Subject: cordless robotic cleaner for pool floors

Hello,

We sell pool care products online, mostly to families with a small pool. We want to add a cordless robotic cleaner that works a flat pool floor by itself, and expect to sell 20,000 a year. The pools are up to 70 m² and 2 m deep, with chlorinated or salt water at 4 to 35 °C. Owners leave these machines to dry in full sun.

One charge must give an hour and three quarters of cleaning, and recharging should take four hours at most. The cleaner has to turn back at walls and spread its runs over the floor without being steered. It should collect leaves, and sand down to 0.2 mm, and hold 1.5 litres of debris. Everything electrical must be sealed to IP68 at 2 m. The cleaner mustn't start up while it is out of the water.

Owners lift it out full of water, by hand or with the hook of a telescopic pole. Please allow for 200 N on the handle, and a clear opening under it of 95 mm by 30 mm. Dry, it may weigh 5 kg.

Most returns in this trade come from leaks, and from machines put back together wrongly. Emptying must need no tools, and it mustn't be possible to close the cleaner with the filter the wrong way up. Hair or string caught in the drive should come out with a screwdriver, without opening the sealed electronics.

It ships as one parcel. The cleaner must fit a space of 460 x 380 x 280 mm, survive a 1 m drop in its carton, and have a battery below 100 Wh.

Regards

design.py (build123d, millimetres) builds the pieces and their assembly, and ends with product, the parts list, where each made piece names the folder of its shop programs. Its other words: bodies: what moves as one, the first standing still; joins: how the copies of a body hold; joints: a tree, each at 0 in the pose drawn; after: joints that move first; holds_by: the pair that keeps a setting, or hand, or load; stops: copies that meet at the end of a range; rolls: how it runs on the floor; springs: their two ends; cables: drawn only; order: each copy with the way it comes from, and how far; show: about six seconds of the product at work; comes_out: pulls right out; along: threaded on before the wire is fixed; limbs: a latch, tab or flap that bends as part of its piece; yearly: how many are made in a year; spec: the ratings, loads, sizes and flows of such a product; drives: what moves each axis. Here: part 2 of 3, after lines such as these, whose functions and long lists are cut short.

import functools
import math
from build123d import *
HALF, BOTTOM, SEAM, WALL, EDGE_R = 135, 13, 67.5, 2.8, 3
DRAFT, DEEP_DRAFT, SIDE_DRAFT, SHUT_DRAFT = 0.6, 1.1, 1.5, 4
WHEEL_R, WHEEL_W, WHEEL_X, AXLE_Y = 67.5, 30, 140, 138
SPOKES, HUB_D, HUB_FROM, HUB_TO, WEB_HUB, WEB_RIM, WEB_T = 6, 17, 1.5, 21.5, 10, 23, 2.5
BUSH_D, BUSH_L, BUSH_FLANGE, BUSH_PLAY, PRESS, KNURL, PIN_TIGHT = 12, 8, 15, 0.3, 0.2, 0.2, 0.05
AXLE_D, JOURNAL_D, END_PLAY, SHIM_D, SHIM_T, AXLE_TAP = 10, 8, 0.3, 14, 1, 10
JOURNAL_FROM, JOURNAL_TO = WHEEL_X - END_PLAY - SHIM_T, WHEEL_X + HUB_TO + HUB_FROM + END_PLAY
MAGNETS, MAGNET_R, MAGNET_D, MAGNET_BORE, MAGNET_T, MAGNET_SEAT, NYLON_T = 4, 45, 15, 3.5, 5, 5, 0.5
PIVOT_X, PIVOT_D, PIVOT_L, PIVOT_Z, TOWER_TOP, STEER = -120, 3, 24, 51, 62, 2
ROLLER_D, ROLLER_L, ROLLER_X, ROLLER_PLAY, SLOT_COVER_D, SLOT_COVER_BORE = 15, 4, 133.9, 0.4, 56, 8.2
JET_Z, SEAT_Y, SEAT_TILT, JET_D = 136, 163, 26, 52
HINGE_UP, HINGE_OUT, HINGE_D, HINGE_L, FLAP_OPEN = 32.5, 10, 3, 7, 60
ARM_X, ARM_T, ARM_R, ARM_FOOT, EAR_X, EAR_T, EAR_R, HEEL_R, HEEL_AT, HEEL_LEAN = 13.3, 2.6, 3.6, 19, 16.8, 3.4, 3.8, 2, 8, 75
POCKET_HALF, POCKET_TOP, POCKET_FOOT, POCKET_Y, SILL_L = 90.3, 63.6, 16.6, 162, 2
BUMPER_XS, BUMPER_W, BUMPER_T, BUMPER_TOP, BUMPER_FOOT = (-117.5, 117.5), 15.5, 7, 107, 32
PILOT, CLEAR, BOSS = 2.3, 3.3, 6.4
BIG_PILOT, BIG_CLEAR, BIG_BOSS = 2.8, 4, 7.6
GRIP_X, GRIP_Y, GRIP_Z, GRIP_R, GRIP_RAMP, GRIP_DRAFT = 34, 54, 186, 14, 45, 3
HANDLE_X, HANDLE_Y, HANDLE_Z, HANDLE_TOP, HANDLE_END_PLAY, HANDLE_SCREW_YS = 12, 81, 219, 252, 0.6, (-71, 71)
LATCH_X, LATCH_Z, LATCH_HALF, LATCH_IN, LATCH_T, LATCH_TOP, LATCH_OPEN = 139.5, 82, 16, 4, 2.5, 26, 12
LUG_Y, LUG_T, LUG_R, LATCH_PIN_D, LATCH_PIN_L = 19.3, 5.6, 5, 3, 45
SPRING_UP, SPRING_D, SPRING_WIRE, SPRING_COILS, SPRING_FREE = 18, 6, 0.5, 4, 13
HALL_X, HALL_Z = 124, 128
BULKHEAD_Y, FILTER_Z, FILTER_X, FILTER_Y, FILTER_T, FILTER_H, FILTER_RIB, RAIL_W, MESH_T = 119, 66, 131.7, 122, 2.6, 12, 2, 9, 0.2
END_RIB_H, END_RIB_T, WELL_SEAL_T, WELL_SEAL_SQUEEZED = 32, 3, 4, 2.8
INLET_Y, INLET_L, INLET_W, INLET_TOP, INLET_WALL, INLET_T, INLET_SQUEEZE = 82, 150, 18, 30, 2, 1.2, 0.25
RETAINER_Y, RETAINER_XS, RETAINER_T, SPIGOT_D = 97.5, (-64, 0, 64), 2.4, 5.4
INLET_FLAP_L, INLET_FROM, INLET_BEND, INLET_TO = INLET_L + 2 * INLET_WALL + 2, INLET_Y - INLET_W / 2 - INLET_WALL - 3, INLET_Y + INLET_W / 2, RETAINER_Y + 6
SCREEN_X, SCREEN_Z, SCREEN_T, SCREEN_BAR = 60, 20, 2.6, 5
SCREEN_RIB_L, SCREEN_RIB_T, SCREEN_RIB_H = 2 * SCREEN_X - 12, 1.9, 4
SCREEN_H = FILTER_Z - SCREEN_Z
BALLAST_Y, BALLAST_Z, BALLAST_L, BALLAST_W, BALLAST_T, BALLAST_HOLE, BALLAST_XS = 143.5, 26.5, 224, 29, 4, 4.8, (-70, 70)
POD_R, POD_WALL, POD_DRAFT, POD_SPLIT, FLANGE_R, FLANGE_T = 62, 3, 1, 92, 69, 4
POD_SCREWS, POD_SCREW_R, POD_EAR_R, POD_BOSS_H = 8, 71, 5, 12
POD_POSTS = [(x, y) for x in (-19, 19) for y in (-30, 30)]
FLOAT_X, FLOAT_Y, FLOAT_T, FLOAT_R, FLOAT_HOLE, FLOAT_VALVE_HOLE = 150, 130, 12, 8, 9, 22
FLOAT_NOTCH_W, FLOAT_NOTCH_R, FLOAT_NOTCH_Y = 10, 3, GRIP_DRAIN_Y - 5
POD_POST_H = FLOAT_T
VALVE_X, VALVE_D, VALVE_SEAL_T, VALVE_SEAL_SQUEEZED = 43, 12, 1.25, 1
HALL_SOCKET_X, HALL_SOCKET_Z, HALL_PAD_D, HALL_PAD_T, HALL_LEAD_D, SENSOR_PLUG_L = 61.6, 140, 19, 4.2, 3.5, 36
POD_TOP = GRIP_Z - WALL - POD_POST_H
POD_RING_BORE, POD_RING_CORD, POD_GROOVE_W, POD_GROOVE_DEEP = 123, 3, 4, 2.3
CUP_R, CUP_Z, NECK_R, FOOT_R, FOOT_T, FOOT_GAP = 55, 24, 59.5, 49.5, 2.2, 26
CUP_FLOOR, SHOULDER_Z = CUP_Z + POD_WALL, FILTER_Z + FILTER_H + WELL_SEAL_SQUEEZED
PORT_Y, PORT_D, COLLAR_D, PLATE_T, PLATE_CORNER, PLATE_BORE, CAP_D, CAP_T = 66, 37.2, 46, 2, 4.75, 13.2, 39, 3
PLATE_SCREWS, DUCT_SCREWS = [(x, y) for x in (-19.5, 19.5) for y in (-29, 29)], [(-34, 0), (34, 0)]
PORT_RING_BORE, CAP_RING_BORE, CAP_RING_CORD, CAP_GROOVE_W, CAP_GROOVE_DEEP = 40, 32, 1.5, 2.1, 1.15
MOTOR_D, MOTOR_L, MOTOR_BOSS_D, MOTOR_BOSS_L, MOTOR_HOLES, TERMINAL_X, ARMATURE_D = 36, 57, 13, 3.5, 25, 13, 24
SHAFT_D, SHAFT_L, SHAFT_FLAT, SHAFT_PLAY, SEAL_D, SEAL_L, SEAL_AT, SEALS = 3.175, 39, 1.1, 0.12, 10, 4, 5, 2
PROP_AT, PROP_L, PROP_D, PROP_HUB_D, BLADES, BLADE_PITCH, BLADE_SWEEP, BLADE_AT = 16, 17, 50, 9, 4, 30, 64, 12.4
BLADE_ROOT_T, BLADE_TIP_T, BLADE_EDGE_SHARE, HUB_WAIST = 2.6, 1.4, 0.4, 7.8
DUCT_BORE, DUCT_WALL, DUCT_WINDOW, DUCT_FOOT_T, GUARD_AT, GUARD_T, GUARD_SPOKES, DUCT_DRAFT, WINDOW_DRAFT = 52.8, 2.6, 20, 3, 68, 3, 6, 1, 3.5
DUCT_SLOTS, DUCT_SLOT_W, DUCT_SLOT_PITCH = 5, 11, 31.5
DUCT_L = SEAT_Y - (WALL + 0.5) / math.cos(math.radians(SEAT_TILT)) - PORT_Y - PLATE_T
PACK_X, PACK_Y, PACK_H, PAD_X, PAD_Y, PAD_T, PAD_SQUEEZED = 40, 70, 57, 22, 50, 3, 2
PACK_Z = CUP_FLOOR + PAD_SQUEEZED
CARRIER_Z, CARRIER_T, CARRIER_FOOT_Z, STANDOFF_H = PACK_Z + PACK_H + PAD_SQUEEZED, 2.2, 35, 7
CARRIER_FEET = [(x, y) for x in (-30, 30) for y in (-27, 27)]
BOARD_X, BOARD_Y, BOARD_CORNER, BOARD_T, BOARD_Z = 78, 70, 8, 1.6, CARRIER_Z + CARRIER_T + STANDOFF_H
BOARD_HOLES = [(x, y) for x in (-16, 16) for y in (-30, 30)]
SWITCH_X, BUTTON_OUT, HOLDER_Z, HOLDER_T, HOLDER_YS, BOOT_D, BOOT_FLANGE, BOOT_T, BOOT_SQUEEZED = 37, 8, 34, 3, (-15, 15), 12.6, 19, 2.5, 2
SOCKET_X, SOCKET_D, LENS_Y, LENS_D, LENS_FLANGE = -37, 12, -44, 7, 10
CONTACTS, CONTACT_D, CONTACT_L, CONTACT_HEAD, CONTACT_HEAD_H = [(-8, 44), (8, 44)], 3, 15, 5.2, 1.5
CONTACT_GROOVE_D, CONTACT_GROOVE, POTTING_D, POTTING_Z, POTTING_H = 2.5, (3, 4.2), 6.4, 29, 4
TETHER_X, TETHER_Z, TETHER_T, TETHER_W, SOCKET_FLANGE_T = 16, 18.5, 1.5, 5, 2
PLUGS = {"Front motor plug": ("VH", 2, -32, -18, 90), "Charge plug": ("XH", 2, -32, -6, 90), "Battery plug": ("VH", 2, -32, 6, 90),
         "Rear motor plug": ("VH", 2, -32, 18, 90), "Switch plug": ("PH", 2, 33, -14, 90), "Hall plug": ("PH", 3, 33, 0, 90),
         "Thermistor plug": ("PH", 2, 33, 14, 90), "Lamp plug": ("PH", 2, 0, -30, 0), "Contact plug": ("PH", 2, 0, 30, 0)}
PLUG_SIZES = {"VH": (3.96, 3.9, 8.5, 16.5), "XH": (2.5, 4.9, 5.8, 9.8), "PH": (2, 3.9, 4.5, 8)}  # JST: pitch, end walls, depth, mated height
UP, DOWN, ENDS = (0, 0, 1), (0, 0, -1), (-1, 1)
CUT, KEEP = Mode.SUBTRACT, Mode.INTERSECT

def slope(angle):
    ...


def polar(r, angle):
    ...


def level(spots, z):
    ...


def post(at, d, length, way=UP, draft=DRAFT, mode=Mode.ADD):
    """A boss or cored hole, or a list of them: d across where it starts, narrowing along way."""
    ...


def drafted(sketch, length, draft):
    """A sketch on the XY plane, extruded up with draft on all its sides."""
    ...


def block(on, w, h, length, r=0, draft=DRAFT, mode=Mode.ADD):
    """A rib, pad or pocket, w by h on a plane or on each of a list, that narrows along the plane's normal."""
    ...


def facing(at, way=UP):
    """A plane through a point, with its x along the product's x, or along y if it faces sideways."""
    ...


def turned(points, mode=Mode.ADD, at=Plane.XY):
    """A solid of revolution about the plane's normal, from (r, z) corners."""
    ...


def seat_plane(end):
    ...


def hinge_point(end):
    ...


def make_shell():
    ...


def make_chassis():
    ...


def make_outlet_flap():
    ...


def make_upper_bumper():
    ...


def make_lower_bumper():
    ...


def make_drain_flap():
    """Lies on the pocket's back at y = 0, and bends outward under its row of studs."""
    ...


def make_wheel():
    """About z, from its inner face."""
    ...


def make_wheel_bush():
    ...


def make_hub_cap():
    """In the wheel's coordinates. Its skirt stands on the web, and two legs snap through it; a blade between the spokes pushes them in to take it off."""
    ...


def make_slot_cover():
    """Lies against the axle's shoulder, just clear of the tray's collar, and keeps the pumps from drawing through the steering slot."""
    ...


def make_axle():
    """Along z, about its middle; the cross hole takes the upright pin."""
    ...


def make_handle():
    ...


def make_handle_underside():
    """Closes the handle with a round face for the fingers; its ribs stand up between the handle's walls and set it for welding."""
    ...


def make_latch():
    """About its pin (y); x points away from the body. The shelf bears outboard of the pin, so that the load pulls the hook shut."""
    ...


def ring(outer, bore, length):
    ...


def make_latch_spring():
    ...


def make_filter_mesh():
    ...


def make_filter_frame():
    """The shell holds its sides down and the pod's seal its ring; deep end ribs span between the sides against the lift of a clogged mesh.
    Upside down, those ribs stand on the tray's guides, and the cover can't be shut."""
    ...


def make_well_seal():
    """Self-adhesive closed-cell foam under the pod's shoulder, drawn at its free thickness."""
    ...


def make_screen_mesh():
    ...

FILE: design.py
@functools.cache
def make_screen_frame():
    """Lets the tray drain toward the end flap when the cleaner is lifted out."""
    with BuildPart() as frame:
        block(Plane.XY, 2 * SCREEN_X + 0.6, SCREEN_H, SCREEN_T, 1, 1)
        with BuildSketch():
            with GridLocations(37, 0, 3, 1):
                RectangleRounded(33, SCREEN_H - 2 * SCREEN_BAR, 3)
        extrude(amount=SCREEN_T, mode=CUT)
        # Ribs between the tray's posts keep it on its sill against the suction of a clogged mesh; alike on both faces, so that it goes in any way round
        for z, way in ((0, DOWN), (SCREEN_T, UP)):
            block([facing((0, end * (SCREEN_H - SCREEN_BAR) / 2, z), way) for end in ENDS], SCREEN_RIB_L, SCREEN_RIB_T, SCREEN_RIB_H, draft=1)
        add(make_screen_mesh(), mode=CUT)
    return frame.part


def make_inlet_flap():
    with BuildPart() as flap:
        with BuildSketch():
            with Locations((0, (INLET_FROM + INLET_TO) / 2)):
                RectangleRounded(INLET_FLAP_L, INLET_TO - INLET_FROM, 4)
            with Locations(*[(x, RETAINER_Y) for x in RETAINER_XS]):
                Circle(SPIGOT_D / 2 + 0.1, mode=CUT)
        extrude(amount=INLET_T)
    return flap.part


@functools.cache
def make_inlet_retainer():
    """Its spigots stand on the bosses, so that the flap is squeezed and not crushed."""
    under = INLET_T - INLET_SQUEEZE
    with BuildPart() as bar:
        block(facing((0, RETAINER_Y, under)), INLET_L + 2 * INLET_WALL, 2 * (RETAINER_Y - INLET_BEND) - 1, RETAINER_T, 3, 2)
        for x in RETAINER_XS:
            post((x, RETAINER_Y, under), SPIGOT_D, under, DOWN, 2)
            post((x, RETAINER_Y, 0), CLEAR, under + RETAINER_T, draft=0, mode=CUT)
    return bar.part


def make_ballast_plate():
    with BuildPart() as plate:
        with BuildSketch():
            RectangleRounded(BALLAST_L, BALLAST_W, 4)
            with Locations(*[(x, 0) for x in BALLAST_XS]):
                Circle(BALLAST_HOLE / 2, mode=CUT)
        extrude(amount=BALLAST_T)
    return plate.part


def make_float():
    """Trims the flooded cleaner to about 0.27 kg, and keeps its lift above its centre of mass."""
    with BuildPart() as foam:
        with BuildSketch():
            RectangleRounded(FLOAT_X, FLOAT_Y, FLOAT_R)
            with Locations(*POD_POSTS):
                Circle(FLOAT_HOLE / 2, mode=CUT)
            with Locations((VALVE_X, 0)):
                Circle(FLOAT_VALVE_HOLE / 2, mode=CUT)
            # Notches lead the water from the drains of the hand's well off over the pod's roof
            with Locations(*[(0, end * FLOAT_Y / 2) for end in ENDS]):
                RectangleRounded(FLOAT_NOTCH_W, FLOAT_Y - 2 * FLOAT_NOTCH_Y, FLOAT_NOTCH_R, mode=CUT)
        extrude(amount=FLOAT_T)
    return foam.part


POD_SCREW_SPOTS = [polar(POD_SCREW_R, (k + 0.5) * 360 / POD_SCREWS) for k in range(POD_SCREWS)]


def pod_flange(z, way):
    with BuildSketch() as outline:
        Circle(FLANGE_R)
        with PolarLocations(POD_SCREW_R - 3, POD_SCREWS, start_angle=180 / POD_SCREWS):
            SlotCenterToCenter(6, 2 * POD_EAR_R)
    add(facing((0, 0, z), way).location * drafted(outline.sketch, FLANGE_T, 2))


def jet_plane(end, out=0):
    """Its z runs outward along a pump's axis from the motor's face."""
    return facing((0, end * (PORT_Y + out), JET_Z), (0, end, 0))


def ring_groove(bore, on, way):
    """A face groove for an O-ring of the thinner cord, cut from a plane along (1) or against (-1) its normal."""
    middle = (bore + CAP_RING_CORD) / 2
    turned([(middle + s * CAP_GROOVE_W / 2, way * z) for s, z in ((-1.02, 0), (-1, CAP_GROOVE_DEEP), (1, CAP_GROOVE_DEEP), (1.02, 0))], CUT, on)


def hall_pad(out=0):
    """The seat of the Hall switch's socket, which leans with the housing's wall."""
    return Plane((HALL_SOCKET_X, 0, HALL_SOCKET_Z), x_dir=(0, 1, 0), z_dir=(math.cos(math.radians(POD_DRAFT)), 0, math.sin(math.radians(POD_DRAFT)))).offset(out)


@functools.cache
def make_pod_housing():
    high = POD_TOP - POD_SPLIT
    with BuildPart() as housing:
        post((0, 0, POD_SPLIT), 2 * POD_R, high, draft=POD_DRAFT)
        fillet(housing.edges().sort_by(Axis.Z)[-1], 2)
        pod_flange(POD_SPLIT, UP)
        post(level(POD_SCREW_SPOTS, POD_SPLIT + 1), BOSS + 0.2, POD_BOSS_H - 1)
        post(level(POD_SCREW_SPOTS, POD_SPLIT), PILOT + 0.1, POD_BOSS_H - 1.5, mode=CUT)
        for end in ENDS:
            post((0, end * (PORT_Y - 14), JET_Z), COLLAR_D + 0.3, 14, (0, end, 0))
            post([(x, end * (PORT_Y - 11), JET_Z + up) for x, up in PLATE_SCREWS], BOSS + 0.2, 11, (0, end, 0))
            post([(x, end * PORT_Y, JET_Z + up) for x, up in PLATE_SCREWS], PILOT, 8.2, (0, -end, 0), 0, CUT)
        post(level(POD_POSTS, POD_TOP), BIG_BOSS + 0.4, POD_POST_H)
        post(level(POD_POSTS, POD_TOP + POD_POST_H), BIG_PILOT + 0.1, POD_POST_H - 1, DOWN, 0.5, CUT)
        turned([(0, -3), (HALL_PAD_D / 2 + 0.2, -3), (HALL_PAD_D / 2, 0), (0, 0)], at=hall_pad())
        with BuildPart(mode=CUT):
            post((0, 0, POD_SPLIT), 2 * (POD_R - POD_WALL), high - POD_WALL, draft=POD_DRAFT)
            # A flat for the socket's nut, which runs up to the roof so that the core draws
            block(Plane(hall_pad(-HALL_PAD_T).location * Pos(0, 30 - HALL_PAD_D / 2 - 1)), 40, 60, 3, draft=0, mode=CUT)
        for end in ENDS:
            post((0, end * PORT_Y, JET_Z), PORT_D + 0.1, 14, (0, -end, 0), mode=CUT)
            ring_groove(PORT_RING_BORE, jet_plane(end), -1)
        # M12 relief valve and M12 sensor socket
        post((VALVE_X, 0, POD_TOP), VALVE_D + 0.2, POD_WALL, DOWN, 0, CUT)
        post((HALL_SOCKET_X + 1, 0, HALL_SOCKET_Z), SOCKET_D + 0.4, HALL_PAD_T + 2, (-1, 0, 0), mode=CUT)
    return housing.part


def make_water_contact():
    """Its head lies on the pod's underside at z = 0; the plastic shrinks into its groove, potting seals its shank, and a push-on crimp takes its tail."""
    r, neck, (low, high) = CONTACT_D / 2, CONTACT_GROOVE_D / 2, CONTACT_GROOVE
    with BuildPart() as pin:
        turned([(0, -CONTACT_HEAD_H), (CONTACT_HEAD / 2, -CONTACT_HEAD_H), (CONTACT_HEAD / 2, 0), (r, 0), (r, low), (neck, low), (neck, high), (r, high), (r, CONTACT_L), (0, CONTACT_L)])
        fillet(pin.edges().sort_by(Axis.Z)[0], 0.5)
    return pin.part


def make_potting():
    """What is poured round a water contact, from the floor of its well."""
    r, high = POTTING_D / 2 - POTTING_H * slope(2), POTTING_H - 0.5
    with BuildPart() as resin:
        turned([(CONTACT_D / 2, 0), (r, 0), (r + high * slope(2), high), (CONTACT_D / 2, high)])
    return resin.part


@functools.cache
def make_pod_cup():
    high, groove = POD_SPLIT - CUP_Z, (POD_RING_BORE + POD_RING_CORD) / 2
    with BuildPart() as cup:
        post((0, 0, POD_SPLIT), 2 * CUP_R, high, DOWN, POD_DRAFT)
        fillet(cup.edges().sort_by(Axis.Z)[0], 3)
        pod_flange(POD_SPLIT, DOWN)
        # A shoulder presses the well seal onto the filter's ring, and gussets keep the flange on the O-ring
        post((0, 0, POD_SPLIT), 2 * NECK_R, POD_SPLIT - SHOULDER_Z, DOWN, POD_DRAFT)
        with BuildPart(mode=Mode.PRIVATE) as gusset:
            under, foot = POD_SPLIT - FLANGE_T + 1, SHOULDER_Z + 0.5
            with BuildSketch(Plane.XZ):
                Polygon((NECK_R - 2, under), (POD_SCREW_R - 3, under), (NECK_R + 1, foot), (NECK_R - 2, foot), align=None)
            extrude(amount=2, both=True)
            block(facing((CUP_R, 0, under), DOWN), 40, 2.2, under - foot, draft=DEEP_DRAFT, mode=KEEP)
        with PolarLocations(0, POD_SCREWS, start_angle=180 / POD_SCREWS):
            add(gusset.part)
        pilot = POD_R - POD_WALL - 0.25
        turned([(NECK_R - POD_WALL, POD_SPLIT), (pilot, POD_SPLIT), (pilot - 0.1, POD_SPLIT + 2.4), (pilot - 0.6, POD_SPLIT + 3), (pilot - 2.1, POD_SPLIT + 3)])
        post((0, 0, POD_SPLIT), 2 * (CUP_R - POD_WALL), high - POD_WALL, DOWN, POD_DRAFT, CUT)
        post((0, 0, POD_SPLIT), 2 * (NECK_R - POD_WALL), POD_SPLIT - SHOULDER_Z - POD_WALL, DOWN, POD_DRAFT, CUT)
        # Four feet keep button and socket off the deck when the cover is set down; air escapes between them
        with BuildPart():
            turned([(FOOT_R + s * FOOT_T / 2, z) for s, z in ((-1, CUP_Z), (-0.7, BOTTOM), (0.7, BOTTOM), (1, CUP_Z))])
            block([Plane.XY.offset(BOTTOM).rotated((0, 0, angle)) for angle in (0, 90)], 4 * FOOT_R, FOOT_GAP, CUP_Z - BOTTOM, draft=5, mode=CUT)
        post((TETHER_X, 0, CUP_Z), BOSS, CUP_Z - TETHER_Z, DOWN)
        post((TETHER_X, 0, CUP_FLOOR), BOSS, 1.6)
        post((TETHER_X, 0, TETHER_Z), PILOT, 8.1, draft=0, mode=CUT)
        turned([(groove + s * POD_GROOVE_W / 2, POD_SPLIT - z) for s, z in ((-1.02, 0), (-1, POD_GROOVE_DEEP), (1, POD_GROOVE_DEEP), (1.02, 0))], CUT)
        post(level(POD_SCREW_SPOTS, POD_SPLIT), CLEAR + 0.2, FLANGE_T, DOWN, 1, CUT)
        for spots, top in ((CARRIER_FEET, CARRIER_FOOT_Z), ([(SWITCH_X, y) for y in HOLDER_YS], HOLDER_Z)):
            post(level(spots, CUP_FLOOR), BOSS, top - CUP_FLOOR)
            post(level(spots, top), PILOT, top - CUP_FLOOR + 0.6, DOWN, 0, CUT)
        # Ribs round the foot of the battery
        for end in ENDS:
            block(facing((end * (PACK_X / 2 + 1.4), 0, CUP_FLOOR)), 1.8, 30, 6, draft=1)
            block(facing((0, end * (PACK_Y / 2 + 1.4), CUP_FLOOR)), 24, 1.8, 6, draft=1)
        post(level(CONTACTS, CUP_FLOOR), POTTING_D + 3.2, POTTING_Z + POTTING_H - CUP_FLOOR, draft=1)
        post(level(CONTACTS, POTTING_Z + POTTING_H), POTTING_D, POTTING_H, DOWN, 2, CUT)
        add([Pos(x, y, CUP_Z) * make_water_contact() for x, y in CONTACTS], mode=CUT)
        for x, y, d in ((SWITCH_X, 0, BOOT_D + 0.4), (SOCKET_X, 0, SOCKET_D + 0.2), (0, LENS_Y, LENS_D + 0.2)):
            post((x, y, CUP_Z), d, POD_WALL, draft=0, mode=CUT)
    return cup.part


def plate_corners():
    """The corners of the motor plate before they are rounded, each about one of its six screws."""
    holes = sorted(PLATE_SCREWS + DUCT_SCREWS, key=lambda spot: math.atan2(spot[1], spot[0]))
    outline = Wire.make_polygon(holes).offset_2d(PLATE_CORNER, kind=Kind.INTERSECTION)
    return sorted(((corner.X, corner.Y) for corner in outline.vertices()), key=lambda spot: math.atan2(spot[1], spot[0]))


MOTOR_SCREWS = [(-MOTOR_HOLES / 2, 0), (MOTOR_HOLES / 2, 0)]


@functools.cache
def make_motor_plate():
    """Closes the pod's port. The motor's face lies on it, and the pump's inflow washes its other side and takes the motor's heat."""
    with BuildPart() as plate:
        with BuildSketch() as outline:
            Polygon(*plate_corners(), align=None)
            fillet(outline.vertices(), PLATE_CORNER)
            Circle(PLATE_BORE / 2, mode=CUT)
            with Locations(*PLATE_SCREWS, *MOTOR_SCREWS):
                Circle(CLEAR / 2, mode=CUT)
            # Tapped M3 for the duct, which comes off with the pod still sealed
            with Locations(*DUCT_SCREWS):
                Circle(1.5, mode=CUT)
        extrude(amount=PLATE_T)
    return plate.part


@functools.cache
def make_motor_cap():
    """On the plate's wet side, centred by the motor's boss; it holds two lip seals with grease between them."""
    top = SEAL_AT + SEALS * SEAL_L
    with BuildPart() as cap:
        post((0, 0, PLATE_T), CAP_D, CAP_T, draft=2)
        post((0, 0, PLATE_T + CAP_T), 16.4, top - PLATE_T - CAP_T, draft=2)
        ring_groove(CAP_RING_BORE, Plane.XY.offset(PLATE_T), 1)
        boss, seat = MOTOR_BOSS_D / 2 + 0.08, (SEAL_D - PRESS) / 2
        turned([(0, PLATE_T), (boss + 0.3, PLATE_T), (boss, PLATE_T + 0.3), (boss - 0.03, MOTOR_BOSS_L + 0.3), (2, MOTOR_BOSS_L + 0.3), (2, SEAL_AT), (seat - SEALS * SEAL_L * slope(0.55), SEAL_AT), (seat, top - 0.5), (seat + 0.4, top), (0, top)], CUT)
        post(level(MOTOR_SCREWS, PLATE_T), CLEAR, CAP_T, draft=0, mode=CUT)
    return cap.part


def blade_plane(angle):
    """The radial plane of a blade at this angle from its middle, its origin on the blade's helix."""
    return Plane((0, 0, BLADE_AT + BLADE_PITCH * angle / 360), x_dir=(*polar(1, angle), 0), z_dir=(*polar(1, angle - 90), 0))


BLADE_ANGLES = [BLADE_SWEEP * (k / 8 - 0.5) for k in range(9)]


def under_blade(reach, above=0):
    """The room beneath a blade's middle surface, down to the hub's waist."""
    with BuildPart() as room:
        for angle in BLADE_ANGLES:
            plane = blade_plane(1.05 * angle)
            with BuildSketch(plane):
                Polygon((3, HUB_WAIST - 1 - plane.origin.Z), (reach, HUB_WAIST - 1 - plane.origin.Z), (reach, above), (3, above), align=None)
        loft()
    return room.part


@functools.cache
def make_propeller():
    with BuildPart() as blade:
        for angle in BLADE_ANGLES:
            thin = 1 - (1 - BLADE_EDGE_SHARE) * (2 * angle / BLADE_SWEEP) ** 2
            root, tip = thin * BLADE_ROOT_T / 2, thin * BLADE_TIP_T / 2
            with BuildSketch(blade_plane(angle)):
                Polygon((PROP_HUB_D / 2 - 1, -root), (PROP_D / 2, -tip), (PROP_D / 2, tip), (PROP_HUB_D / 2 - 1, root), align=None)
        loft()
    r, lean = PROP_HUB_D / 2, (PROP_L - HUB_WAIST) * slope(1)
    # Under each blade the hub's draft runs the other way
    with BuildPart() as heel:
        turned([(0, HUB_WAIST), (r + 0.05, HUB_WAIST), (r + 0.05 + lean, PROP_L), (0, PROP_L)])
        add(under_blade(r + 1, 0.2), mode=KEEP)
    with BuildPart() as propeller:
        turned([(0, 0), (r - 0.5, 0), (r, HUB_WAIST), (r - lean, PROP_L), (0, PROP_L)])
        with PolarLocations(0, BLADES):
            add(heel.part)
        with PolarLocations(0, BLADES):
            add(blade.part)
        with BuildSketch():
            Circle((SHAFT_D + SHAFT_PLAY) / 2)
            with Locations((SHAFT_FLAT + SHAFT_PLAY / 2, 0)):
                Rectangle(2, 4, align=(Align.MIN, Align.CENTER), mode=CUT)
        extrude(amount=PROP_L, mode=CUT)
    return propeller.part


def duct_bore(z):
    return DUCT_BORE / 2 - z * slope(DUCT_DRAFT)


def duct_windows():
    """The inlets between the duct's legs, barred against fingers."""
    with BuildPart() as windows:
        angles = [90 + (k - (DUCT_SLOTS - 1) / 2) * DUCT_SLOT_PITCH for k in range(DUCT_SLOTS)]
        block([Plane.XY.rotated((0, 0, angle)) for angle in angles], 90, DUCT_SLOT_W, DUCT_WINDOW, draft=WINDOW_DRAFT)
    return windows.part


@functools.cache
def make_duct():
    """Along z from the motor plate; its mouth leans with the shell's seat, whose top is toward +y."""
    long = DUCT_L + 20
    with BuildPart() as duct:
        turned([(0, 0), (duct_bore(0) + DUCT_WALL, 0), (duct_bore(long) + DUCT_WALL, long), (0, long)], at=Plane.XY.rotated((0, 0, 90)))
        block(Plane.XY, 2 * (DUCT_SCREWS[1][0] + PLATE_CORNER), 2 * PLATE_CORNER, DUCT_FOOT_T, PLATE_CORNER - 0.5, 2)
        waist = GUARD_AT + GUARD_T / 2
        turned([(0, 0), (duct_bore(0), 0), (duct_bore(waist), waist), (duct_bore(waist) + (long - waist) * slope(DUCT_DRAFT), long), (0, long)], CUT)
        add(duct_windows(), mode=CUT)
        with BuildSketch(Plane.XY.offset(GUARD_AT)):
            Circle(16)
            Circle(14.4, mode=CUT)
            Circle(5)
            for k in range(GUARD_SPOKES // 2):
                Rectangle(2 * duct_bore(waist) + 1, 1.6, rotation=k * 360 / GUARD_SPOKES)
        extrude(amount=GUARD_T)
        split(bisect_by=Plane((0, 0, DUCT_L), z_dir=(0, *polar(1, 90 - SEAT_TILT))), keep=Keep.BOTTOM)
        post(level(DUCT_SCREWS, 0), CLEAR, DUCT_FOOT_T, draft=0, mode=CUT)
    return duct.part


def make_battery_pad():
    """Drawn at its free thickness."""
    with BuildPart() as pad:
        block(Plane.XY, PAD_X, PAD_Y, PAD_T, 3, 0)
    return pad.part


def carrier_room():
    high = CARRIER_Z - CARRIER_FOOT_Z
    lean = high * slope(DEEP_DRAFT)
    with BuildPart() as room:
        block(facing((0, 0, CARRIER_FOOT_Z)), PACK_X + 0.6 + 2 * lean, PACK_Y + 0.6 + 2 * lean, high, 2, DEEP_DRAFT)
    return room.part


@functools.cache
def make_board_carrier():
    """A hood that clamps the battery between its pads and carries the board."""
    high = CARRIER_Z - CARRIER_FOOT_Z + CARRIER_T
    grow = 0.6 + 2 * CARRIER_T + 2 * high * slope(DEEP_DRAFT)
    with BuildPart() as carrier:
        block(facing((0, 0, CARRIER_FOOT_Z)), PACK_X + grow, PACK_Y + grow, high, 2 + CARRIER_T, DEEP_DRAFT)
        for x, y in CARRIER_FEET:
            block(facing((x - math.copysign(3, x), y, CARRIER_FOOT_Z)), 15, 9, CARRIER_T, 4, 2)
            post((x, y, CARRIER_FOOT_Z), CLEAR, CARRIER_T, draft=0, mode=CUT)
        add(carrier_room(), mode=CUT)
        post(level(BOARD_HOLES, CARRIER_Z + CARRIER_T), BOSS, STANDOFF_H)
        post(level(BOARD_HOLES, BOARD_Z), PILOT, STANDOFF_H + CARRIER_T, DOWN, 0, CUT)
        # Slot for the battery's leads, which passes their JST VH plug
        block(facing((0, PACK_Y / 2 - 5.5, CARRIER_Z + CARRIER_T), DOWN), 18, 10, CARRIER_T, 2, 2, CUT)
    return carrier.part


def pole(plug, k):
    """Where pole k leaves the top of a plug."""
    family, poles, x, y, turn = PLUGS[plug]
    pitch, *_, high = PLUG_SIZES[family]
    dx, dy = polar((k - (poles - 1) / 2) * pitch, turn)
    return x + dx, y + dy, BOARD_Z + BOARD_T + high


def make_control_board():
    with BuildPart() as board:
        with BuildSketch():
            RectangleRounded(BOARD_X, BOARD_Y, BOARD_CORNER)
            with Locations(*BOARD_HOLES):
                Circle(1.6, mode=CUT)
            with Locations(*[pole(name, k)[:2] for name, (family, poles, *_) in PLUGS.items() for k in range(poles) if family == "VH"]):
                Circle(0.85, mode=CUT)
        extrude(amount=BOARD_T)
    return board.part


@functools.cache
def make_switch_holder():
    """On its bosses at z = 0; its collar presses the boot's flange onto the pod's floor."""
    reach = HOLDER_Z - CUP_FLOOR - BOOT_SQUEEZED
    with BuildPart() as holder:
        block(Plane.XY, 13, 2 * HOLDER_YS[1] + 9, HOLDER_T, 4, 2)
        post((0, 0, 0), BOOT_FLANGE, HOLDER_T, draft=2)
        turned([(6.9, 0), (BOOT_FLANGE / 2, 0), (BOOT_FLANGE / 2 - 0.2, -reach), (7.1, -reach)])
        for y, d in [(y, CLEAR) for y in HOLDER_YS] + [(0, 7.2)]:
            post((0, y, 0), d, HOLDER_T, draft=0, mode=CUT)
    return holder.part


@functools.cache
def make_switch_boot():
    """On the pod's floor at z = 0; its stem lies under the switch's button."""
    r, stem = BOOT_D / 2, HOLDER_Z - BUTTON_OUT - CUP_FLOOR
    with BuildPart() as boot:
        turned([(0, -7), (r - 2, -6.6), (r - 0.2, -5), (r, 0), (BOOT_FLANGE / 2, 0), (BOOT_FLANGE / 2, BOOT_T), (r - 1, BOOT_T), (r - 1.2, -4.6), (r - 2.4, -5.6), (2.1, -5.7), (2, stem), (0, stem)])
    return boot.part


@functools.cache
def make_socket_cap():
    """Snapped over the bead of the socket's barrel, up to its flange at z = 0; a tab pulls it off, and a strap ties it to the pod."""
    r, eye, strap = SOCKET_D / 2, TETHER_X - SOCKET_X, TETHER_Z - CUP_Z + SOCKET_FLANGE_T
    with BuildPart() as cap:
        with BuildSketch(Plane.XY.offset(strap)):
            with Locations((0, r + 5)):
                RectangleRounded(8, 12, 3)
            with Locations((eye / 2, 0)):
                Rectangle(eye, TETHER_W)
            with Locations((eye, 0)):
                Circle(TETHER_W)
                Circle(1.5, mode=CUT)
            Circle(r + 1, mode=CUT)
        extrude(amount=-TETHER_T)
        turned([(0, -7), (r + 1.7, -7), (r + 2, strap), (r + 1.9, 0), (r + 0.3, 0), (r - 0.15, -0.6), (r - 0.2, -3.5), (r + 0.45, -4), (r + 0.45, -5.3), (0, -5.3)])
    return cap.part


@functools.cache
def make_lens():
    """Its flange lies on the pod's floor at z = 0; the lamp sits in its back."""
    with BuildPart() as lens:
        turned([(0, -POD_WALL - 0.5), (LENS_D / 2 - 0.5, -POD_WALL), (LENS_D / 2 - 0.03, -POD_WALL + 0.5), (LENS_D / 2, 0), (LENS_FLANGE / 2, 0), (LENS_FLANGE / 2 - 0.1, 1.5), (3.4, 1.5), (3.3, 3.5), (1.55, 3.5), (1.5, -1), (0, -1)])
    return lens.part


# Bought parts. O-rings and the valve's washer, like the boot's flange and the battery's pads, are drawn at free size and are squeezed when fitted


def make_motor():
    with BuildPart() as motor:
        turned([(SHAFT_D / 2 + 0.02, MOTOR_BOSS_L), (MOTOR_BOSS_D / 2 - 0.3, MOTOR_BOSS_L), (MOTOR_BOSS_D / 2, MOTOR_BOSS_L - 0.3), (MOTOR_BOSS_D / 2, 0), (MOTOR_D / 2 - 1, 0), (MOTOR_D / 2, -1),
                (MOTOR_D / 2, 1 - MOTOR_L), (MOTOR_D / 2 - 1, -MOTOR_L), (5, -MOTOR_L), (5, -MOTOR_L - 3), (SHAFT_D / 2 + 0.02, -MOTOR_L - 3)])
        turned([(0, -7), (ARMATURE_D / 2 + 0.5, -7), (ARMATURE_D / 2 + 0.5, 3 - MOTOR_L), (0, 3 - MOTOR_L)], CUT)
        for end in ENDS:
            post((end * MOTOR_HOLES / 2, 0, 0), 3, 6, DOWN, 0, CUT)
            block(facing((end * TERMINAL_X, 0, -MOTOR_L), DOWN), 0.6, 4, 5, draft=0)
    return motor.part


def make_motor_rotor():
    r, groove, thread = SHAFT_D / 2, PROP_AT - 0.65, PROP_AT + PROP_L - 1
    with BuildPart() as shaft:
        turned([(0, -MOTOR_L - 3), (r, -MOTOR_L - 3), (r, groove), (1.15, groove), (1.15, PROP_AT), (r, PROP_AT), (r, thread), (1.5, thread), (1.5, SHAFT_L), (0, SHAFT_L)])
        turned([(0, -8), (8, -8), (ARMATURE_D / 2, -12), (ARMATURE_D / 2, -41), (8, -45), (4, -45), (4, -53), (0, -53)])
        block(facing((SHAFT_FLAT + 1, 0, PROP_AT)), 2, 4, SHAFT_L, draft=0, mode=CUT)
    return shaft.part


def make_shaft_seal():
    with BuildPart() as seal:
        turned([(SEAL_D / 2, 0), (SEAL_D / 2, SEAL_L), (SEAL_D / 2 - 1, SEAL_L), (SEAL_D / 2 - 1, 1), (2.7, 1), (2.7, SEAL_L - 0.5), (SHAFT_D / 2, SEAL_L - 0.5), (SHAFT_D / 2, 1.5), (2.1, 0)])
    return seal.part


def make_battery():
    with BuildPart() as pack:
        block(facing((0, -PACK_Y / 2, PACK_H / 2), (0, 1, 0)), PACK_X, PACK_H, PACK_Y, 9.5, 0)
    return pack.part


def make_plug(family, poles):
    """A JST header with its keyed plug in it."""
    pitch, ends, deep, high = PLUG_SIZES[family]
    long = pitch * (poles - 1) + ends
    with BuildPart() as plug:
        block(Plane.XY, long, deep, 0.7 * high, draft=0)
        block(Plane.XY, long - 0.8, deep - 1.2, high, draft=0)
    return plug.part


def make_switch():
    """Its M7 bush passes the holder, whose underside is z = 0."""
    with BuildPart() as switch:
        turned([(0, -14), (4.75, -14), (4.75, -HOLDER_T), (3.5, -HOLDER_T), (3.5, 3), (2, 3), (2, BUTTON_OUT), (0, BUTTON_OUT)])
        block([facing((x, 0, -14), DOWN) for x in (-2, 2)], 2, 0.6, 5, draft=0)
    return switch.part


def make_charge_socket():
    """Its gasketed flange lies under the pod at z = 0; M12 x 1 body."""
    r = SOCKET_D / 2
    with BuildPart() as socket:
        turned([(0, -2), (r - 1.5, -2), (r - 1.5, -7), (r, -7), (r + 0.4, -6.6), (r + 0.4, -6.1), (r, -5.8), (r, -2), (r + 2.5, -2), (r + 2.5, 0), (r, 0), (r, 11), (0, 11)])
        for y in (-2, 2):
            post((0, y, -6), 1.5, 21, draft=0)
    return socket.part


def make_lamp():
    with BuildPart() as lamp:
        turned([(0, 0), (1.9, 0), (1.9, 1), (1.5, 1), (1.5, 3.7), (1.1, 4.7), (0, 5.2)])
        block(facing((0, 0, 0), DOWN), 3, 0.5, 4, draft=0)
    return lamp.part


def make_hall_switch():
    """Potted, with a screw tab whose top is z = 0."""
    with BuildPart() as sensor:
        block(facing((0, 2, 0), DOWN), 9, 14, 2.5, 3, 0)
        block(facing((2, 13, 0), DOWN), 9, 13, 24, 2, 0)
        post((0, 0, 0), CLEAR, 2.5, DOWN, 0, CUT)
    return sensor.part


def make_relief_valve():
    """Its hexagon stands on z = 0. It lets a venting cell's gas out, and with its cap off it is the port for the leak test."""
    with BuildPart() as valve:
        turned([(0, -9), (VALVE_D / 2, -9), (VALVE_D / 2, 3.5), (7.2, 3.5), (7.2, 6.5), (6, 7.5), (0, 7.5)])
        with BuildSketch():
            RegularPolygon(8, 6, major_radius=False, rotation=30)
        extrude(amount=3.5)
    return valve.part


def make_sensor_socket():
    """Its gasketed flange lies on the pod at z = 0; M12 x 1 at both ends. The plug on its leads passes the pod's hole and the nut."""
    r = SOCKET_D / 2
    with BuildPart() as socket:
        turned([(0, -11), (r, -11), (r, 0), (r + 2.5, 0), (r + 2.5, SOCKET_FLANGE_T), (r, SOCKET_FLANGE_T), (r, SOCKET_FLANGE_T + 8), (0, SOCKET_FLANGE_T + 8)])
    return socket.part


def make_sensor_plug():
    """Moulded onto the Hall switch's lead; its collar screws down to z = 0."""
    r = SOCKET_D / 2
    with BuildPart() as plug:
        turned([(r, 0), (r + 1.5, 0), (r + 1.5, 12), (r, 13), (r - 0.5, 26), (3, SENSOR_PLUG_L), (0, SENSOR_PLUG_L), (0, 8.5), (r, 8.5)])
    return plug.part


def screw(d, length, head, high, point):
    with BuildPart() as piece:
        turned([(0, -length), (d / 2 - 0.4 * point - 0.2, -length), (d / 2, point - length), (d / 2, 0), (head / 2, 0), (head / 2, high / 2), (0.32 * head, high), (0, high)])
        for w, h in ((0.5 * head, 0.7), (0.7, 0.5 * head)):
            block(facing((0, 0, high), DOWN), w, h, high / 2, draft=0, mode=CUT)
    return piece.part


def tapping_screw(d, length):
    return screw(d, length, round(1.9 * d, 1), round(0.83 * d, 1), 0.8 * d)


def nut(d, flats, high, collar=0):
    with BuildPart() as piece:
        with BuildSketch():
            RegularPolygon(flats / 2, 6, major_radius=False)
        extrude(amount=high)
        if collar:
            post((0, 0, high), flats - 0.3, collar, draft=10)
        post((0, 0, 0), d, high + collar, draft=0, mode=CUT)
    return piece.part


def knurled_pin(d, length, knurled):
    """Straight ridges stand on the end at z = 0."""
    with BuildPart() as pin:
        post((0, 0, 0), d, length, draft=0)
        chamfer(pin.edges().filter_by(GeomType.CIRCLE), 0.1 * d)
        with BuildSketch(Plane.XY.offset(0.15 * d)):
            with PolarLocations(d / 2 - KNURL / 2, 12):
                RegularPolygon(KNURL, 4)
        extrude(amount=knurled - 0.15 * d)
    return pin.part


def o_ring(bore, cord):
    with BuildPart() as seal:
        Torus((bore + cord) / 2, cord / 2)
    return seal.part


def e_clip():
    with BuildPart() as clip:
        with BuildSketch():
            Circle(3)
            Circle(1.15, mode=CUT)
            Polygon((0, -0.9), (4, -1.9), (4, 1.9), (0, 0.9), align=None, mode=CUT)
        extrude(amount=0.6)
    return clip.part


def at(point, way=UP):
    return facing(point, way).location


def both_ends(place=Location()):
    """The front and the rear copy of what is drawn at the rear."""
    return [Rot(0, 0, 180) * place, place]


def jet(end, out=0, x=0, y=0):
    """A place on a pump's axis: z outward, y up."""
    return Plane(jet_plane(end, out).origin, x_dir=(-end, 0, 0), z_dir=(0, end, 0)).location * Pos(x, y, 0)


HUBS = [at((side * WHEEL_X, end * AXLE_Y, SEAM), (side, 0, 0)) for end in ENDS for side in ENDS]
LATCHES = both_ends(Pos(LATCH_X, 0, LATCH_Z))

if __name__ == "__main__":
    short_screw, long_screw, big_screw = tapping_screw(2.9, 9.5), tapping_screw(2.9, 13), tapping_screw(3.5, 13)
    motor_screw, wheel_screw = screw(3, 10, 5.6, 2.4, 0.36), screw(4, 8, 8, 3.1, 0.5)
    nylon_washer, roller = ring(7, 3.2, NYLON_T), at((ROLLER_X, AXLE_Y, SEAM), (1, 0, 0))
    motor, motor_rotor = make_motor(), make_motor_rotor()

    plugs = {name: Pos(x, y, BOARD_Z + BOARD_T) * Rot(0, 0, turn) * make_plug(family, poles) for name, (family, poles, x, y, turn) in PLUGS.items()}
    screens = both_ends(at((0, BULKHEAD_Y - SCREEN_T / 2, SCREEN_Z + SCREEN_H / 2), (0, 1, 0)))
    magnets = [HUBS[1] * at((*polar(MAGNET_R, k * 360 / MAGNETS), MAGNET_SEAT), DOWN) for k in range(MAGNETS)]
    assembly = Compound(children=[
        Location() * make_chassis(),  # Chassis-1
        Location() * make_shell(),  # Shell-1
        *[seat_plane(end).location * make_outlet_flap() for end in ENDS],  # Outlet flap
        *[at(hinge_point(end) + (side * (EAR_X + EAR_T / 2), 0, 0), (-side, 0, 0)) * knurled_pin(HINGE_D, HINGE_L, 3) for end in ENDS for side in ENDS],  # Flap pin
        *[end * Pos(x, 0, 0) * make_upper_bumper() for end in both_ends() for x in BUMPER_XS],  # Upper bumper
        *[end * Pos(x, 0, 0) * make_lower_bumper() for end in both_ends() for x in BUMPER_XS],  # Lower bumper
        *[place * make_drain_flap() for place in both_ends(Pos(0, POCKET_Y, 0))],  # Drain flap
        Location() * make_handle(),  # Handle-1
        Location() * make_handle_underside(),  # Handle underside-1
        *[at((0, y, HANDLE_Z - WALL), DOWN) * big_screw for y in HANDLE_SCREW_YS],  # Handle screw
        *[place * make_latch() for place in LATCHES],  # Latch
        *[place * at((0, LATCH_PIN_L / 2, 0), (0, -1, 0)) * knurled_pin(LATCH_PIN_D, LATCH_PIN_L, 5.5) for place in LATCHES],  # Latch pin
        *[place * at((LATCH_IN, 0, SPRING_UP), (-1, 0, 0)) * make_latch_spring() for place in LATCHES],  # Latch spring
        *[Pos(0, end * AXLE_Y, SEAM) * Rot(0, 90, 0) * make_axle() for end in ENDS],  # Axle
        *[Pos(PIVOT_X, end * AXLE_Y, PIVOT_Z) * knurled_pin(PIVOT_D, PIVOT_L, 8) for end in ENDS],  # Axle pin
        roller * ring(ROLLER_D, ROLLER_D - 2, ROLLER_L),  # Axle roller-1
        roller * ring(AXLE_D + 2, AXLE_D, ROLLER_L),  # Roller inner ring-1
        HUBS[3] * Pos(0, 0, JOURNAL_FROM - WHEEL_X) * make_slot_cover(),  # Slot cover-1
        *[hub * Pos(0, 0, JOURNAL_FROM - WHEEL_X) * ring(SHIM_D, JOURNAL_D + 0.1, SHIM_T) for hub in HUBS[:3]],  # Wheel shim
        *[hub * make_wheel() for hub in HUBS],  # Wheel
        *[hub * place * make_wheel_bush() for hub in HUBS for place in (Location(), at((0, 0, HUB_TO + HUB_FROM), DOWN))],  # Wheel bush
        *[hub * Pos(0, 0, JOURNAL_TO - WHEEL_X) * ring(12, 4.3, 1) for hub in HUBS],  # Wheel washer
        *[hub * Pos(0, 0, JOURNAL_TO - WHEEL_X + 1) * wheel_screw for hub in HUBS],  # Wheel screw
        *[hub * make_hub_cap() for hub in HUBS],  # Hub cap
        *[place * ring(MAGNET_D, MAGNET_BORE, MAGNET_T) for place in magnets],  # Wheel magnet
        *[place * Pos(0, 0, MAGNET_T) * nylon_washer for place in magnets],  # Magnet washer
        *[place * Pos(0, 0, MAGNET_T + NYLON_T) * long_screw for place in magnets],  # Magnet screw
        Pos(HALL_X, -AXLE_Y, HALL_Z) * make_hall_switch(),  # Hall sensor-1
        at((HALL_X, -AXLE_Y, HALL_Z - 2.5), DOWN) * short_screw,  # Sensor screw-1
        *[place * make_inlet_flap() for place in both_ends(Pos(0, 0, INLET_TOP))],  # Inlet flap
        *[place * make_inlet_retainer() for place in both_ends(Pos(0, 0, INLET_TOP))],  # Inlet retainer
        *[Pos(x, end * RETAINER_Y, INLET_TOP + INLET_T - INLET_SQUEEZE + RETAINER_T) * short_screw for end in ENDS for x in RETAINER_XS],  # Retainer screw
        *[Pos(0, end * BALLAST_Y, BALLAST_Z) * make_ballast_plate() for end in ENDS],  # Ballast plate
        *[Pos(x, end * BALLAST_Y, BALLAST_Z + BALLAST_T) * big_screw for end in ENDS for x in BALLAST_XS],  # Ballast screw
        *[place * make_screen_frame() for place in screens],  # Screen frame
        *[place * make_screen_mesh() for place in screens],  # Screen mesh
        Pos(0, 0, FILTER_Z) * make_filter_frame(),  # Filter frame-1
        Pos(0, 0, FILTER_Z) * make_filter_mesh(),  # Filter mesh-1
        Location() * make_pod_housing(),  # Pod housing-1
        Location() * make_pod_cup(),  # Pod cup-1
        Pos(0, 0, POD_SPLIT - POD_GROOVE_DEEP / 2) * o_ring(POD_RING_BORE, POD_RING_CORD),  # Pod O-ring-1
        *[at((x, y, POD_SPLIT - FLANGE_T), DOWN) * long_screw for x, y in POD_SCREW_SPOTS],  # Pod screw
        *[Pos(x, y, GRIP_Z) * big_screw for x, y in POD_POSTS],  # Mounting screw
        Pos(0, 0, SHOULDER_Z - WELL_SEAL_T) * make_well_seal(),  # Well seal-1
        Pos(0, 0, POD_TOP) * make_float(),  # Float-1
        Pos(VALVE_X, 0, POD_TOP) * ring(16, VALVE_D, VALVE_SEAL_T),  # Valve seal-1
        Pos(VALVE_X, 0, POD_TOP + VALVE_SEAL_SQUEEZED) * make_relief_valve(),  # Relief valve-1
        at((VALVE_X, 0, POD_TOP - POD_WALL), DOWN) * nut(VALVE_D, 15, 4),  # Valve nut-1
        hall_pad().location * make_sensor_socket(),  # Sensor socket-1
        hall_pad(SOCKET_FLANGE_T).location * make_sensor_plug(),  # Sensor plug-1
        *[jet(end) * make_motor_plate() for end in ENDS],  # Motor plate
        *[jet(end, -CAP_GROOVE_DEEP / 2) * o_ring(PORT_RING_BORE, CAP_RING_CORD) for end in ENDS],  # Port O-ring
        *[jet(end, PLATE_T, x, y) * short_screw for end in ENDS for x, y in PLATE_SCREWS],  # Plate screw
        *[jet(end) * make_motor_cap() for end in ENDS],  # Motor cap
        *[jet(end, PLATE_T + CAP_GROOVE_DEEP / 2) * o_ring(CAP_RING_BORE, CAP_RING_CORD) for end in ENDS],  # Cap O-ring
        *[jet(end) * motor for end in ENDS],  # Motor
        *[jet(end) * motor_rotor for end in ENDS],  # Motor rotor
        *[jet(end, SEAL_AT + k * SEAL_L) * make_shaft_seal() for end in ENDS for k in range(SEALS)],  # Shaft seal
        *[jet(end, PLATE_T + CAP_T, x, y) * ring(7, 3.1, 1) for end in ENDS for x, y in MOTOR_SCREWS],  # Sealing washer
        *[jet(end, PLATE_T + CAP_T + 1, x, y) * motor_screw for end in ENDS for x, y in MOTOR_SCREWS],  # Motor screw
        *[jet(end, PROP_AT - 0.6) * e_clip() for end in ENDS],  # Shaft clip
        *[jet(end, PROP_AT) * make_propeller() for end in ENDS],  # Propeller
        *[jet(end, PROP_AT + PROP_L) * nut(3, 5.5, 2.4, 1.6) for end in ENDS],  # Propeller nut
        *[jet(end, PLATE_T) * make_duct() for end in ENDS],  # Duct
        *[jet(end, PLATE_T + DUCT_FOOT_T, x, y) * motor_screw for end in ENDS for x, y in DUCT_SCREWS],  # Duct screw
        Pos(0, 0, PACK_Z) * make_battery(),  # Battery-1
        *[Pos(0, 0, z) * make_battery_pad() for z in (CUP_FLOOR, CARRIER_Z - PAD_T)],  # Battery pad
        Location() * make_board_carrier(),  # Board carrier-1
        *[Pos(x, y, CARRIER_FOOT_Z + CARRIER_T) * short_screw for x, y in CARRIER_FEET],  # Carrier screw
        Pos(0, 0, BOARD_Z) * make_control_board(),  # Control board-1
        *[Pos(x, y, BOARD_Z + BOARD_T) * short_screw for x, y in BOARD_HOLES],  # Board screw
        plugs["Battery plug"],  # Battery plug-1
        plugs["Front motor plug"],  # Front motor plug-1
        plugs["Rear motor plug"],  # Rear motor plug-1
        plugs["Charge plug"],  # Charge plug-1
        plugs["Switch plug"],  # Switch plug-1
        plugs["Thermistor plug"],  # Thermistor plug-1
        plugs["Hall plug"],  # Hall plug-1
        plugs["Lamp plug"],  # Lamp plug-1
        plugs["Contact plug"],  # Contact plug-1
        Pos(SWITCH_X, 0, CUP_FLOOR) * make_switch_boot(),  # Switch boot-1
        Pos(SWITCH_X, 0, HOLDER_Z) * make_switch_holder(),  # Switch holder-1
        at((SWITCH_X, 0, HOLDER_Z), DOWN) * make_switch(),  # Power switch-1
        at((SWITCH_X, 0, HOLDER_Z), DOWN) * nut(7, 9, 2),  # Switch nut-1
        *[Pos(SWITCH_X, y, HOLDER_Z + HOLDER_T) * short_screw for y in HOLDER_YS],  # Holder screw
        Pos(SOCKET_X, 0, CUP_Z) * make_charge_socket(),  # Charge socket-1
        Pos(SOCKET_X, 0, CUP_FLOOR) * nut(SOCKET_D, 15, 3),  # Socket nut-1
        hall_pad(-HALL_PAD_T - 3).location * nut(SOCKET_D, 15, 3),  # Socket nut-2
        Pos(SOCKET_X, 0, CUP_Z - SOCKET_FLANGE_T) * make_socket_cap(),  # Socket cap-1
        at((TETHER_X, 0, TETHER_Z - TETHER_T), DOWN) * nylon_washer,  # Tether washer-1
        at((TETHER_X, 0, TETHER_Z - TETHER_T - NYLON_T), DOWN) * short_screw,  # Tether screw-1
        Pos(0, LENS_Y, CUP_FLOOR) * make_lens(),  # Lens-1
        at((0, LENS_Y, CUP_FLOOR + 4.5), DOWN) * make_lamp(),  # Status lamp-1
        *[Pos(x, y, CUP_Z) * make_water_contact() for x, y in CONTACTS],  # Water contact
        *[Pos(x, y, POTTING_Z) * make_potting() for x, y in CONTACTS],  # Contact potting
    ])


def made(material, finish, **more):
    return {"material": material, "finish": finish, **more}


def stainless(name):
    return {"bought": name, "material": "stainless steel 316", "finish": "stainless steel"}


def copies(piece, *numbers):
    return [f"{piece}-{n}" for n in numbers]


def all_of(piece, count):
    return copies(piece, *range(1, count + 1))


def put(names, way=None, travel=30):
    names = [names] if isinstance(names, str) else names
    return {"put": names, "from": list(way), "travel": travel} if way else {"put": names}


def lead(d, colour, leaves, arrives, *points):
    """A wire in the upper half through these points, with the ways in which it leaves the first and arrives at the last."""
    ways = [leaves, *(tuple((Vector(b) - Vector(a)).normalized()) for a, b in zip(points, points[2:])), arrives]
    return {"d": d, "finish": f"{colour} plastic", "through": [["cover", list(point), list(way)] for point, way in zip(points, ways)]}


def cables():
    wires, top, tab = [], PACK_Z + PACK_H, PORT_Y - MOTOR_L - 2.5
    for k, (colour, s) in enumerate((("red", -1), ("black", 1))):
        wires += [
            lead(2, colour, UP, DOWN, (1.2 * s - 4, 29, top), (1.2 * s - 4, 36, 93.5), (-14, 44 - 1.2 * s, 97), (-34, 38 - 1.2 * s, 107), (-45, 20 + 2 * s, 121), (-39, 7 + 2 * s, 126), pole("Battery plug", k)),
            lead(1.6, colour, UP, DOWN, (SOCKET_X, 2 * s, CUP_Z + 15), (-44, 1.2 * s - 4, 70), (-46, 1.2 * s - 6, 104), (-39, 1.2 * s - 6, 117), pole("Charge plug", k)),
            lead(1.2, colour, UP, DOWN, (SWITCH_X + 2 * s, 0, HOLDER_Z + 19), (42, s - 10, 76), (45, s - 14, 104), (39, s - 14, 114), pole("Switch plug", k)),
            lead(1.2, "white", UP, DOWN, (4 + 0.8 * s, 29, top), (4 + 0.8 * s, 36, 93.5), (14, 43 + 0.8 * s, 97), (32, 37 + 0.8 * s, 106), (36, 22 + s, 116), pole("Thermistor plug", k)),
            lead(1.2, colour, UP, DOWN, (s, LENS_Y, CUP_FLOOR + 8.5), (s, LENS_Y - 1, 70), (s, LENS_Y, 104), (s, -37, 113), pole("Lamp plug", k)),
            lead(1.2, "yellow", UP, DOWN, (*CONTACTS[k], CUP_Z + CONTACT_L), (3 * s, 47, 70), (s, 48, 102), (s, 39, 113), pole("Contact plug", k))]
    # The leads that cross the pod's joint lie in loops, so that the cup can be lowered to unplug them. Red goes to the same tab on each motor
    for end, plug in zip(ENDS, ("Front motor plug", "Rear motor plug")):
        for k, (colour, side) in enumerate((("red", end), ("black", -end))):
            shift, apex = 4 * k - 2, 160 + 1.5 * side
            wires.append(lead(2, colour, UP, DOWN, pole(plug, k), (-37, end * 24 + shift, 136), (-32, end * 30 + shift, apex - 4), (6 * side - 12, end * 26 + shift, apex + 2),
                              (11 * side, end * 13, apex - 1), (side * TERMINAL_X, end * tab, 147), (side * TERMINAL_X, end * tab, JET_Z + 2)))
    for k, colour in enumerate(("brown", "black", "blue")):
        s = 2 * k - 2
        wires.append(lead(1.2, colour, (-1, 0, 0), DOWN, tuple(hall_pad(-11).origin + (0, s, 0)), (42, s - 5, 143), (36 + s / 2, -20, 148 + s), (30 + s, -38, 141), (30 + s, -36, 125),
                          (33, s - 12, 122), pole("Hall plug", k)))
    return wires + [lead(HALL_LEAD_D, "black", (-1, 0, 0), (-1, 0, 0), (HALL_X - 2.5, 13 - AXLE_Y, HALL_Z - 8), (106, -119, 121), (100, -95, 125), (110, -50, 133), (115, -15, 139),
                         tuple(hall_pad(SOCKET_FLANGE_T + SENSOR_PLUG_L).origin))]


GREY, ORANGE, BLACK, WHITE = "#b4b9b6 plastic", "#dc8c58 plastic", "#121214 plastic", "#e8e8e4 plastic"
MADE = {
    "Shell": made("ASA", GREY), "Chassis": made("ASA", GREY), "Outlet flap": made("ASA", GREY), "Handle": made("ASA", GREY), "Handle underside": made("ASA", GREY),
    "Upper bumper": made("TPE", ORANGE), "Lower bumper": made("TPE", ORANGE), "Drain flap": made("silicone", "#a9aead plastic"),
    "Latch": made("acetal (POM)", ORANGE), "Latch spring": made("stainless steel 304", "stainless steel"),
    "Wheel": made("PP", BLACK), "Hub cap": made("PP", BLACK), "Wheel bush": made("acetal (POM)", BLACK), "Slot cover": made("PET", BLACK),
    "Axle": made("stainless steel 316", "stainless steel"),
    "Inlet flap": made("silicone", WHITE), "Inlet retainer": made("ASA", GREY), "Ballast plate": made("stainless steel 316", "stainless steel"),
    "Filter frame": made("PP-GF30", WHITE), "Filter mesh": made("fabric", "#d5dde2 plastic"), "Screen frame": made("PP", WHITE), "Screen mesh": made("fabric", "#d5dde2 plastic"),
    "Pod housing": made("PC-ABS V0", WHITE), "Pod cup": made("PC-ABS V0", WHITE), "Motor cap": made("PC-ABS", WHITE), "Float": made("foam", WHITE),
    "Motor plate": made("stainless steel 316", "stainless steel", threads=[{"male": False, "d": 3, "pitch": 0.5, "from": [x, y, PLATE_T], "to": [x, y, 0]} for x, y in DUCT_SCREWS]),
    "Well seal": made("foam", "black rubber"),
    "Propeller": made("PP-GF30", BLACK), "Duct": made("ABS", BLACK), "Battery pad": made("foam", "black rubber"), "Board carrier": made("ABS V0", "grey plastic"),
    "Control board": made("FR4", "green plastic"), "Switch holder": made("ABS V0", "grey plastic"), "Switch boot": made("silicone", ORANGE),
    "Socket cap": made("silicone", "black rubber"), "Lens": made("PC", "clear"), "Water contact": made("stainless steel 316", "stainless steel")}
MOTOR = "brushed DC motor RS-555, 12 V 30 W, 3500 rpm, 0.045 N m, with suppression capacitors and a hard-chromed, ground shaft"
ROLLER = "open plastic ball bearing 6700, 10 x 15 x 4, with glass balls"
BOUGHT = {
    **{name: stainless("TAPPING 2.9x9.5") for name in ("Sensor screw", "Retainer screw", "Plate screw", "Carrier screw", "Board screw", "Holder screw", "Tether screw")},
    **{name: stainless("TAPPING 2.9x13") for name in ("Pod screw", "Magnet screw")},
    **{name: stainless("TAPPING 3.5x13") for name in ("Handle screw", "Mounting screw", "Ballast screw")},
    **{name: stainless("ISO7045 M3x10 with nylon locking patch") for name in ("Motor screw", "Duct screw")},
    **{name: {"bought": "NYLON M3", "material": "PA6", "finish": WHITE} for name in ("Magnet washer", "Tether washer")},
    **{name: {"bought": ROLLER, "material": "acetal (POM)", "finish": WHITE, "grams": 0.4} for name in ("Axle roller", "Roller inner ring")},
    "Wheel screw": stainless("ISO7045 M4x8 with nylon locking patch"),
    "Wheel washer": stainless("wide washer ISO7093 M4"), "Wheel shim": stainless("shim washer DIN988 8 x 14 x 1"),
    "Propeller nut": stainless("ISO10511 M3"), "Shaft clip": stainless("DIN6799 2.3"), "Sealing washer": stainless("bonded sealing washer M3, 7 x 1"),
    "Flap pin": stainless("end-knurled pin 3 x 7"), "Latch pin": stainless("end-knurled pin 3 x 45"), "Axle pin": stainless("end-knurled pin 3 x 24"),
    "Wheel magnet": {"bought": "hard ferrite ring magnet 15 x 3.5 x 5, remanence 0.38 T", "finish": "black paint", "grams": 4},
    "Valve seal": {"bought": "flat sealing washer 12 x 16 x 1.25", "material": "rubber EPDM", "finish": "black rubber"},
    "Pod O-ring": {"bought": "ORING 123x3", "material": "rubber EPDM", "finish": "black rubber"},
    "Port O-ring": {"bought": "ORING 40x1.5", "material": "rubber EPDM", "finish": "black rubber"},
    "Cap O-ring": {"bought": "ORING 32x1.5", "material": "rubber EPDM", "finish": "black rubber"},
    "Shaft seal": {"bought": "spring-loaded radial shaft seal 3.175 x 10 x 4", "material": "rubber FKM", "finish": "black rubber", "grams": 0.5},
    "Motor": {"bought": MOTOR, "finish": "zinc steel", "grams": 135,
              "threads": [{"male": False, "d": 3, "pitch": 0.5, "from": [end * MOTOR_HOLES / 2, 0, 0], "to": [end * MOTOR_HOLES / 2, 0, -6]} for end in ENDS]},
    "Motor rotor": {"bought": MOTOR, "material": "stainless steel 316", "finish": "stainless steel", "grams": 80,
                    "threads": [{"male": True, "d": 3, "pitch": 0.5, "from": [0, 0, SHAFT_L], "to": [0, 0, PROP_AT + PROP_L - 1]}]},
    "Battery": {"bought": "lithium-ion battery pack 3S2P 11.1 V 5 Ah 55.5 Wh, with protection board and thermistor", "finish": "#1560d8 plastic", "grams": 305},
    "Power switch": {"bought": "latching push switch M7, 30 V 1 A, 3 mm stroke at 6 N", "material": "PBT-GF30", "finish": BLACK, "grams": 3,
                     "threads": [{"male": True, "d": 7, "pitch": 0.75, "from": [0, 0, 3], "to": [0, 0, -HOLDER_T]}]},
    "Switch nut": {"bought": "panel nut M7x0.75", "material": "brass C360", "finish": "brass", "threads": [{"male": False, "d": 7, "pitch": 0.75, "from": [0, 0, 0], "to": [0, 0, 2]}]},
    "Charge socket": {"bought": "sealed two-pin charging socket M12 with gasket, 12.6 V 3 A", "material": "PBT-GF30", "finish": BLACK, "grams": 5,
                      "threads": [{"male": True, "d": SOCKET_D, "pitch": 1, "from": [0, 0, 11], "to": [0, 0, 0]}]},
    "Socket nut": {"bought": "panel nut M12x1", "material": "brass C360", "finish": "brass", "threads": [{"male": False, "d": SOCKET_D, "pitch": 1, "from": [0, 0, 0], "to": [0, 0, 3]}]},
    "Sensor socket": {"bought": "sealed three-pin panel socket M12 with gasket and leads, IP68", "material": "PBT-GF30", "finish": BLACK, "grams": 5,
                      "threads": [{"male": True, "d": SOCKET_D, "pitch": 1, "from": [0, 0, a], "to": [0, 0, b]} for a, b in ((-11, 0), (SOCKET_FLANGE_T + 8, SOCKET_FLANGE_T))]},
    "Sensor plug": {"bought": "moulded three-pin plug M12, IP68, on the Hall switch's lead", "material": "PBT-GF30", "finish": BLACK, "grams": 6,
                    "threads": [{"male": False, "d": SOCKET_D, "pitch": 1, "from": [0, 0, 0], "to": [0, 0, 8.5]}]},
    "Contact potting": {"bought": "polyurethane potting resin", "finish": BLACK, "grams": 0.1},
    "Relief valve": {"bought": "one-way pressure relief vent M12x1.5, IP68, opens at 0.4 bar", "material": "PA6", "finish": BLACK, "grams": 3,
                     "threads": [{"male": True, "d": VALVE_D, "pitch": 1.5, "from": [0, 0, -9], "to": [0, 0, 0]}]},
    "Valve nut": {"bought": "locknut M12x1.5", "material": "PA6", "finish": BLACK, "threads": [{"male": False, "d": 12, "pitch": 1.5, "from": [0, 0, 0], "to": [0, 0, 4]}]},
    "Status lamp": {"bought": "LED 3", "finish": "blue plastic"},
    "Hall sensor": {"bought": "potted Hall switch 5 V 5 mA, closes by 6 mT, IP68, as wheel encoder", "material": "ABS", "finish": BLACK, "grams": 6},
    **{name: {"bought": f"JST {family} connector, {poles} poles, header and plug", "material": "PA6", "finish": WHITE, "grams": 1} for name, (family, poles, *_) in PLUGS.items()}}

CORNERS = [(f"{way} {hand} wheel", end, side) for way, end in (("front", -1), ("rear", 1)) for hand, side in (("left", -1), ("right", 1))]
PAIRS = [(1, "front", "left", -1), (2, "rear", "right", 1)]
ON_WHEEL = "Wheel magnet", "Magnet washer", "Magnet screw"
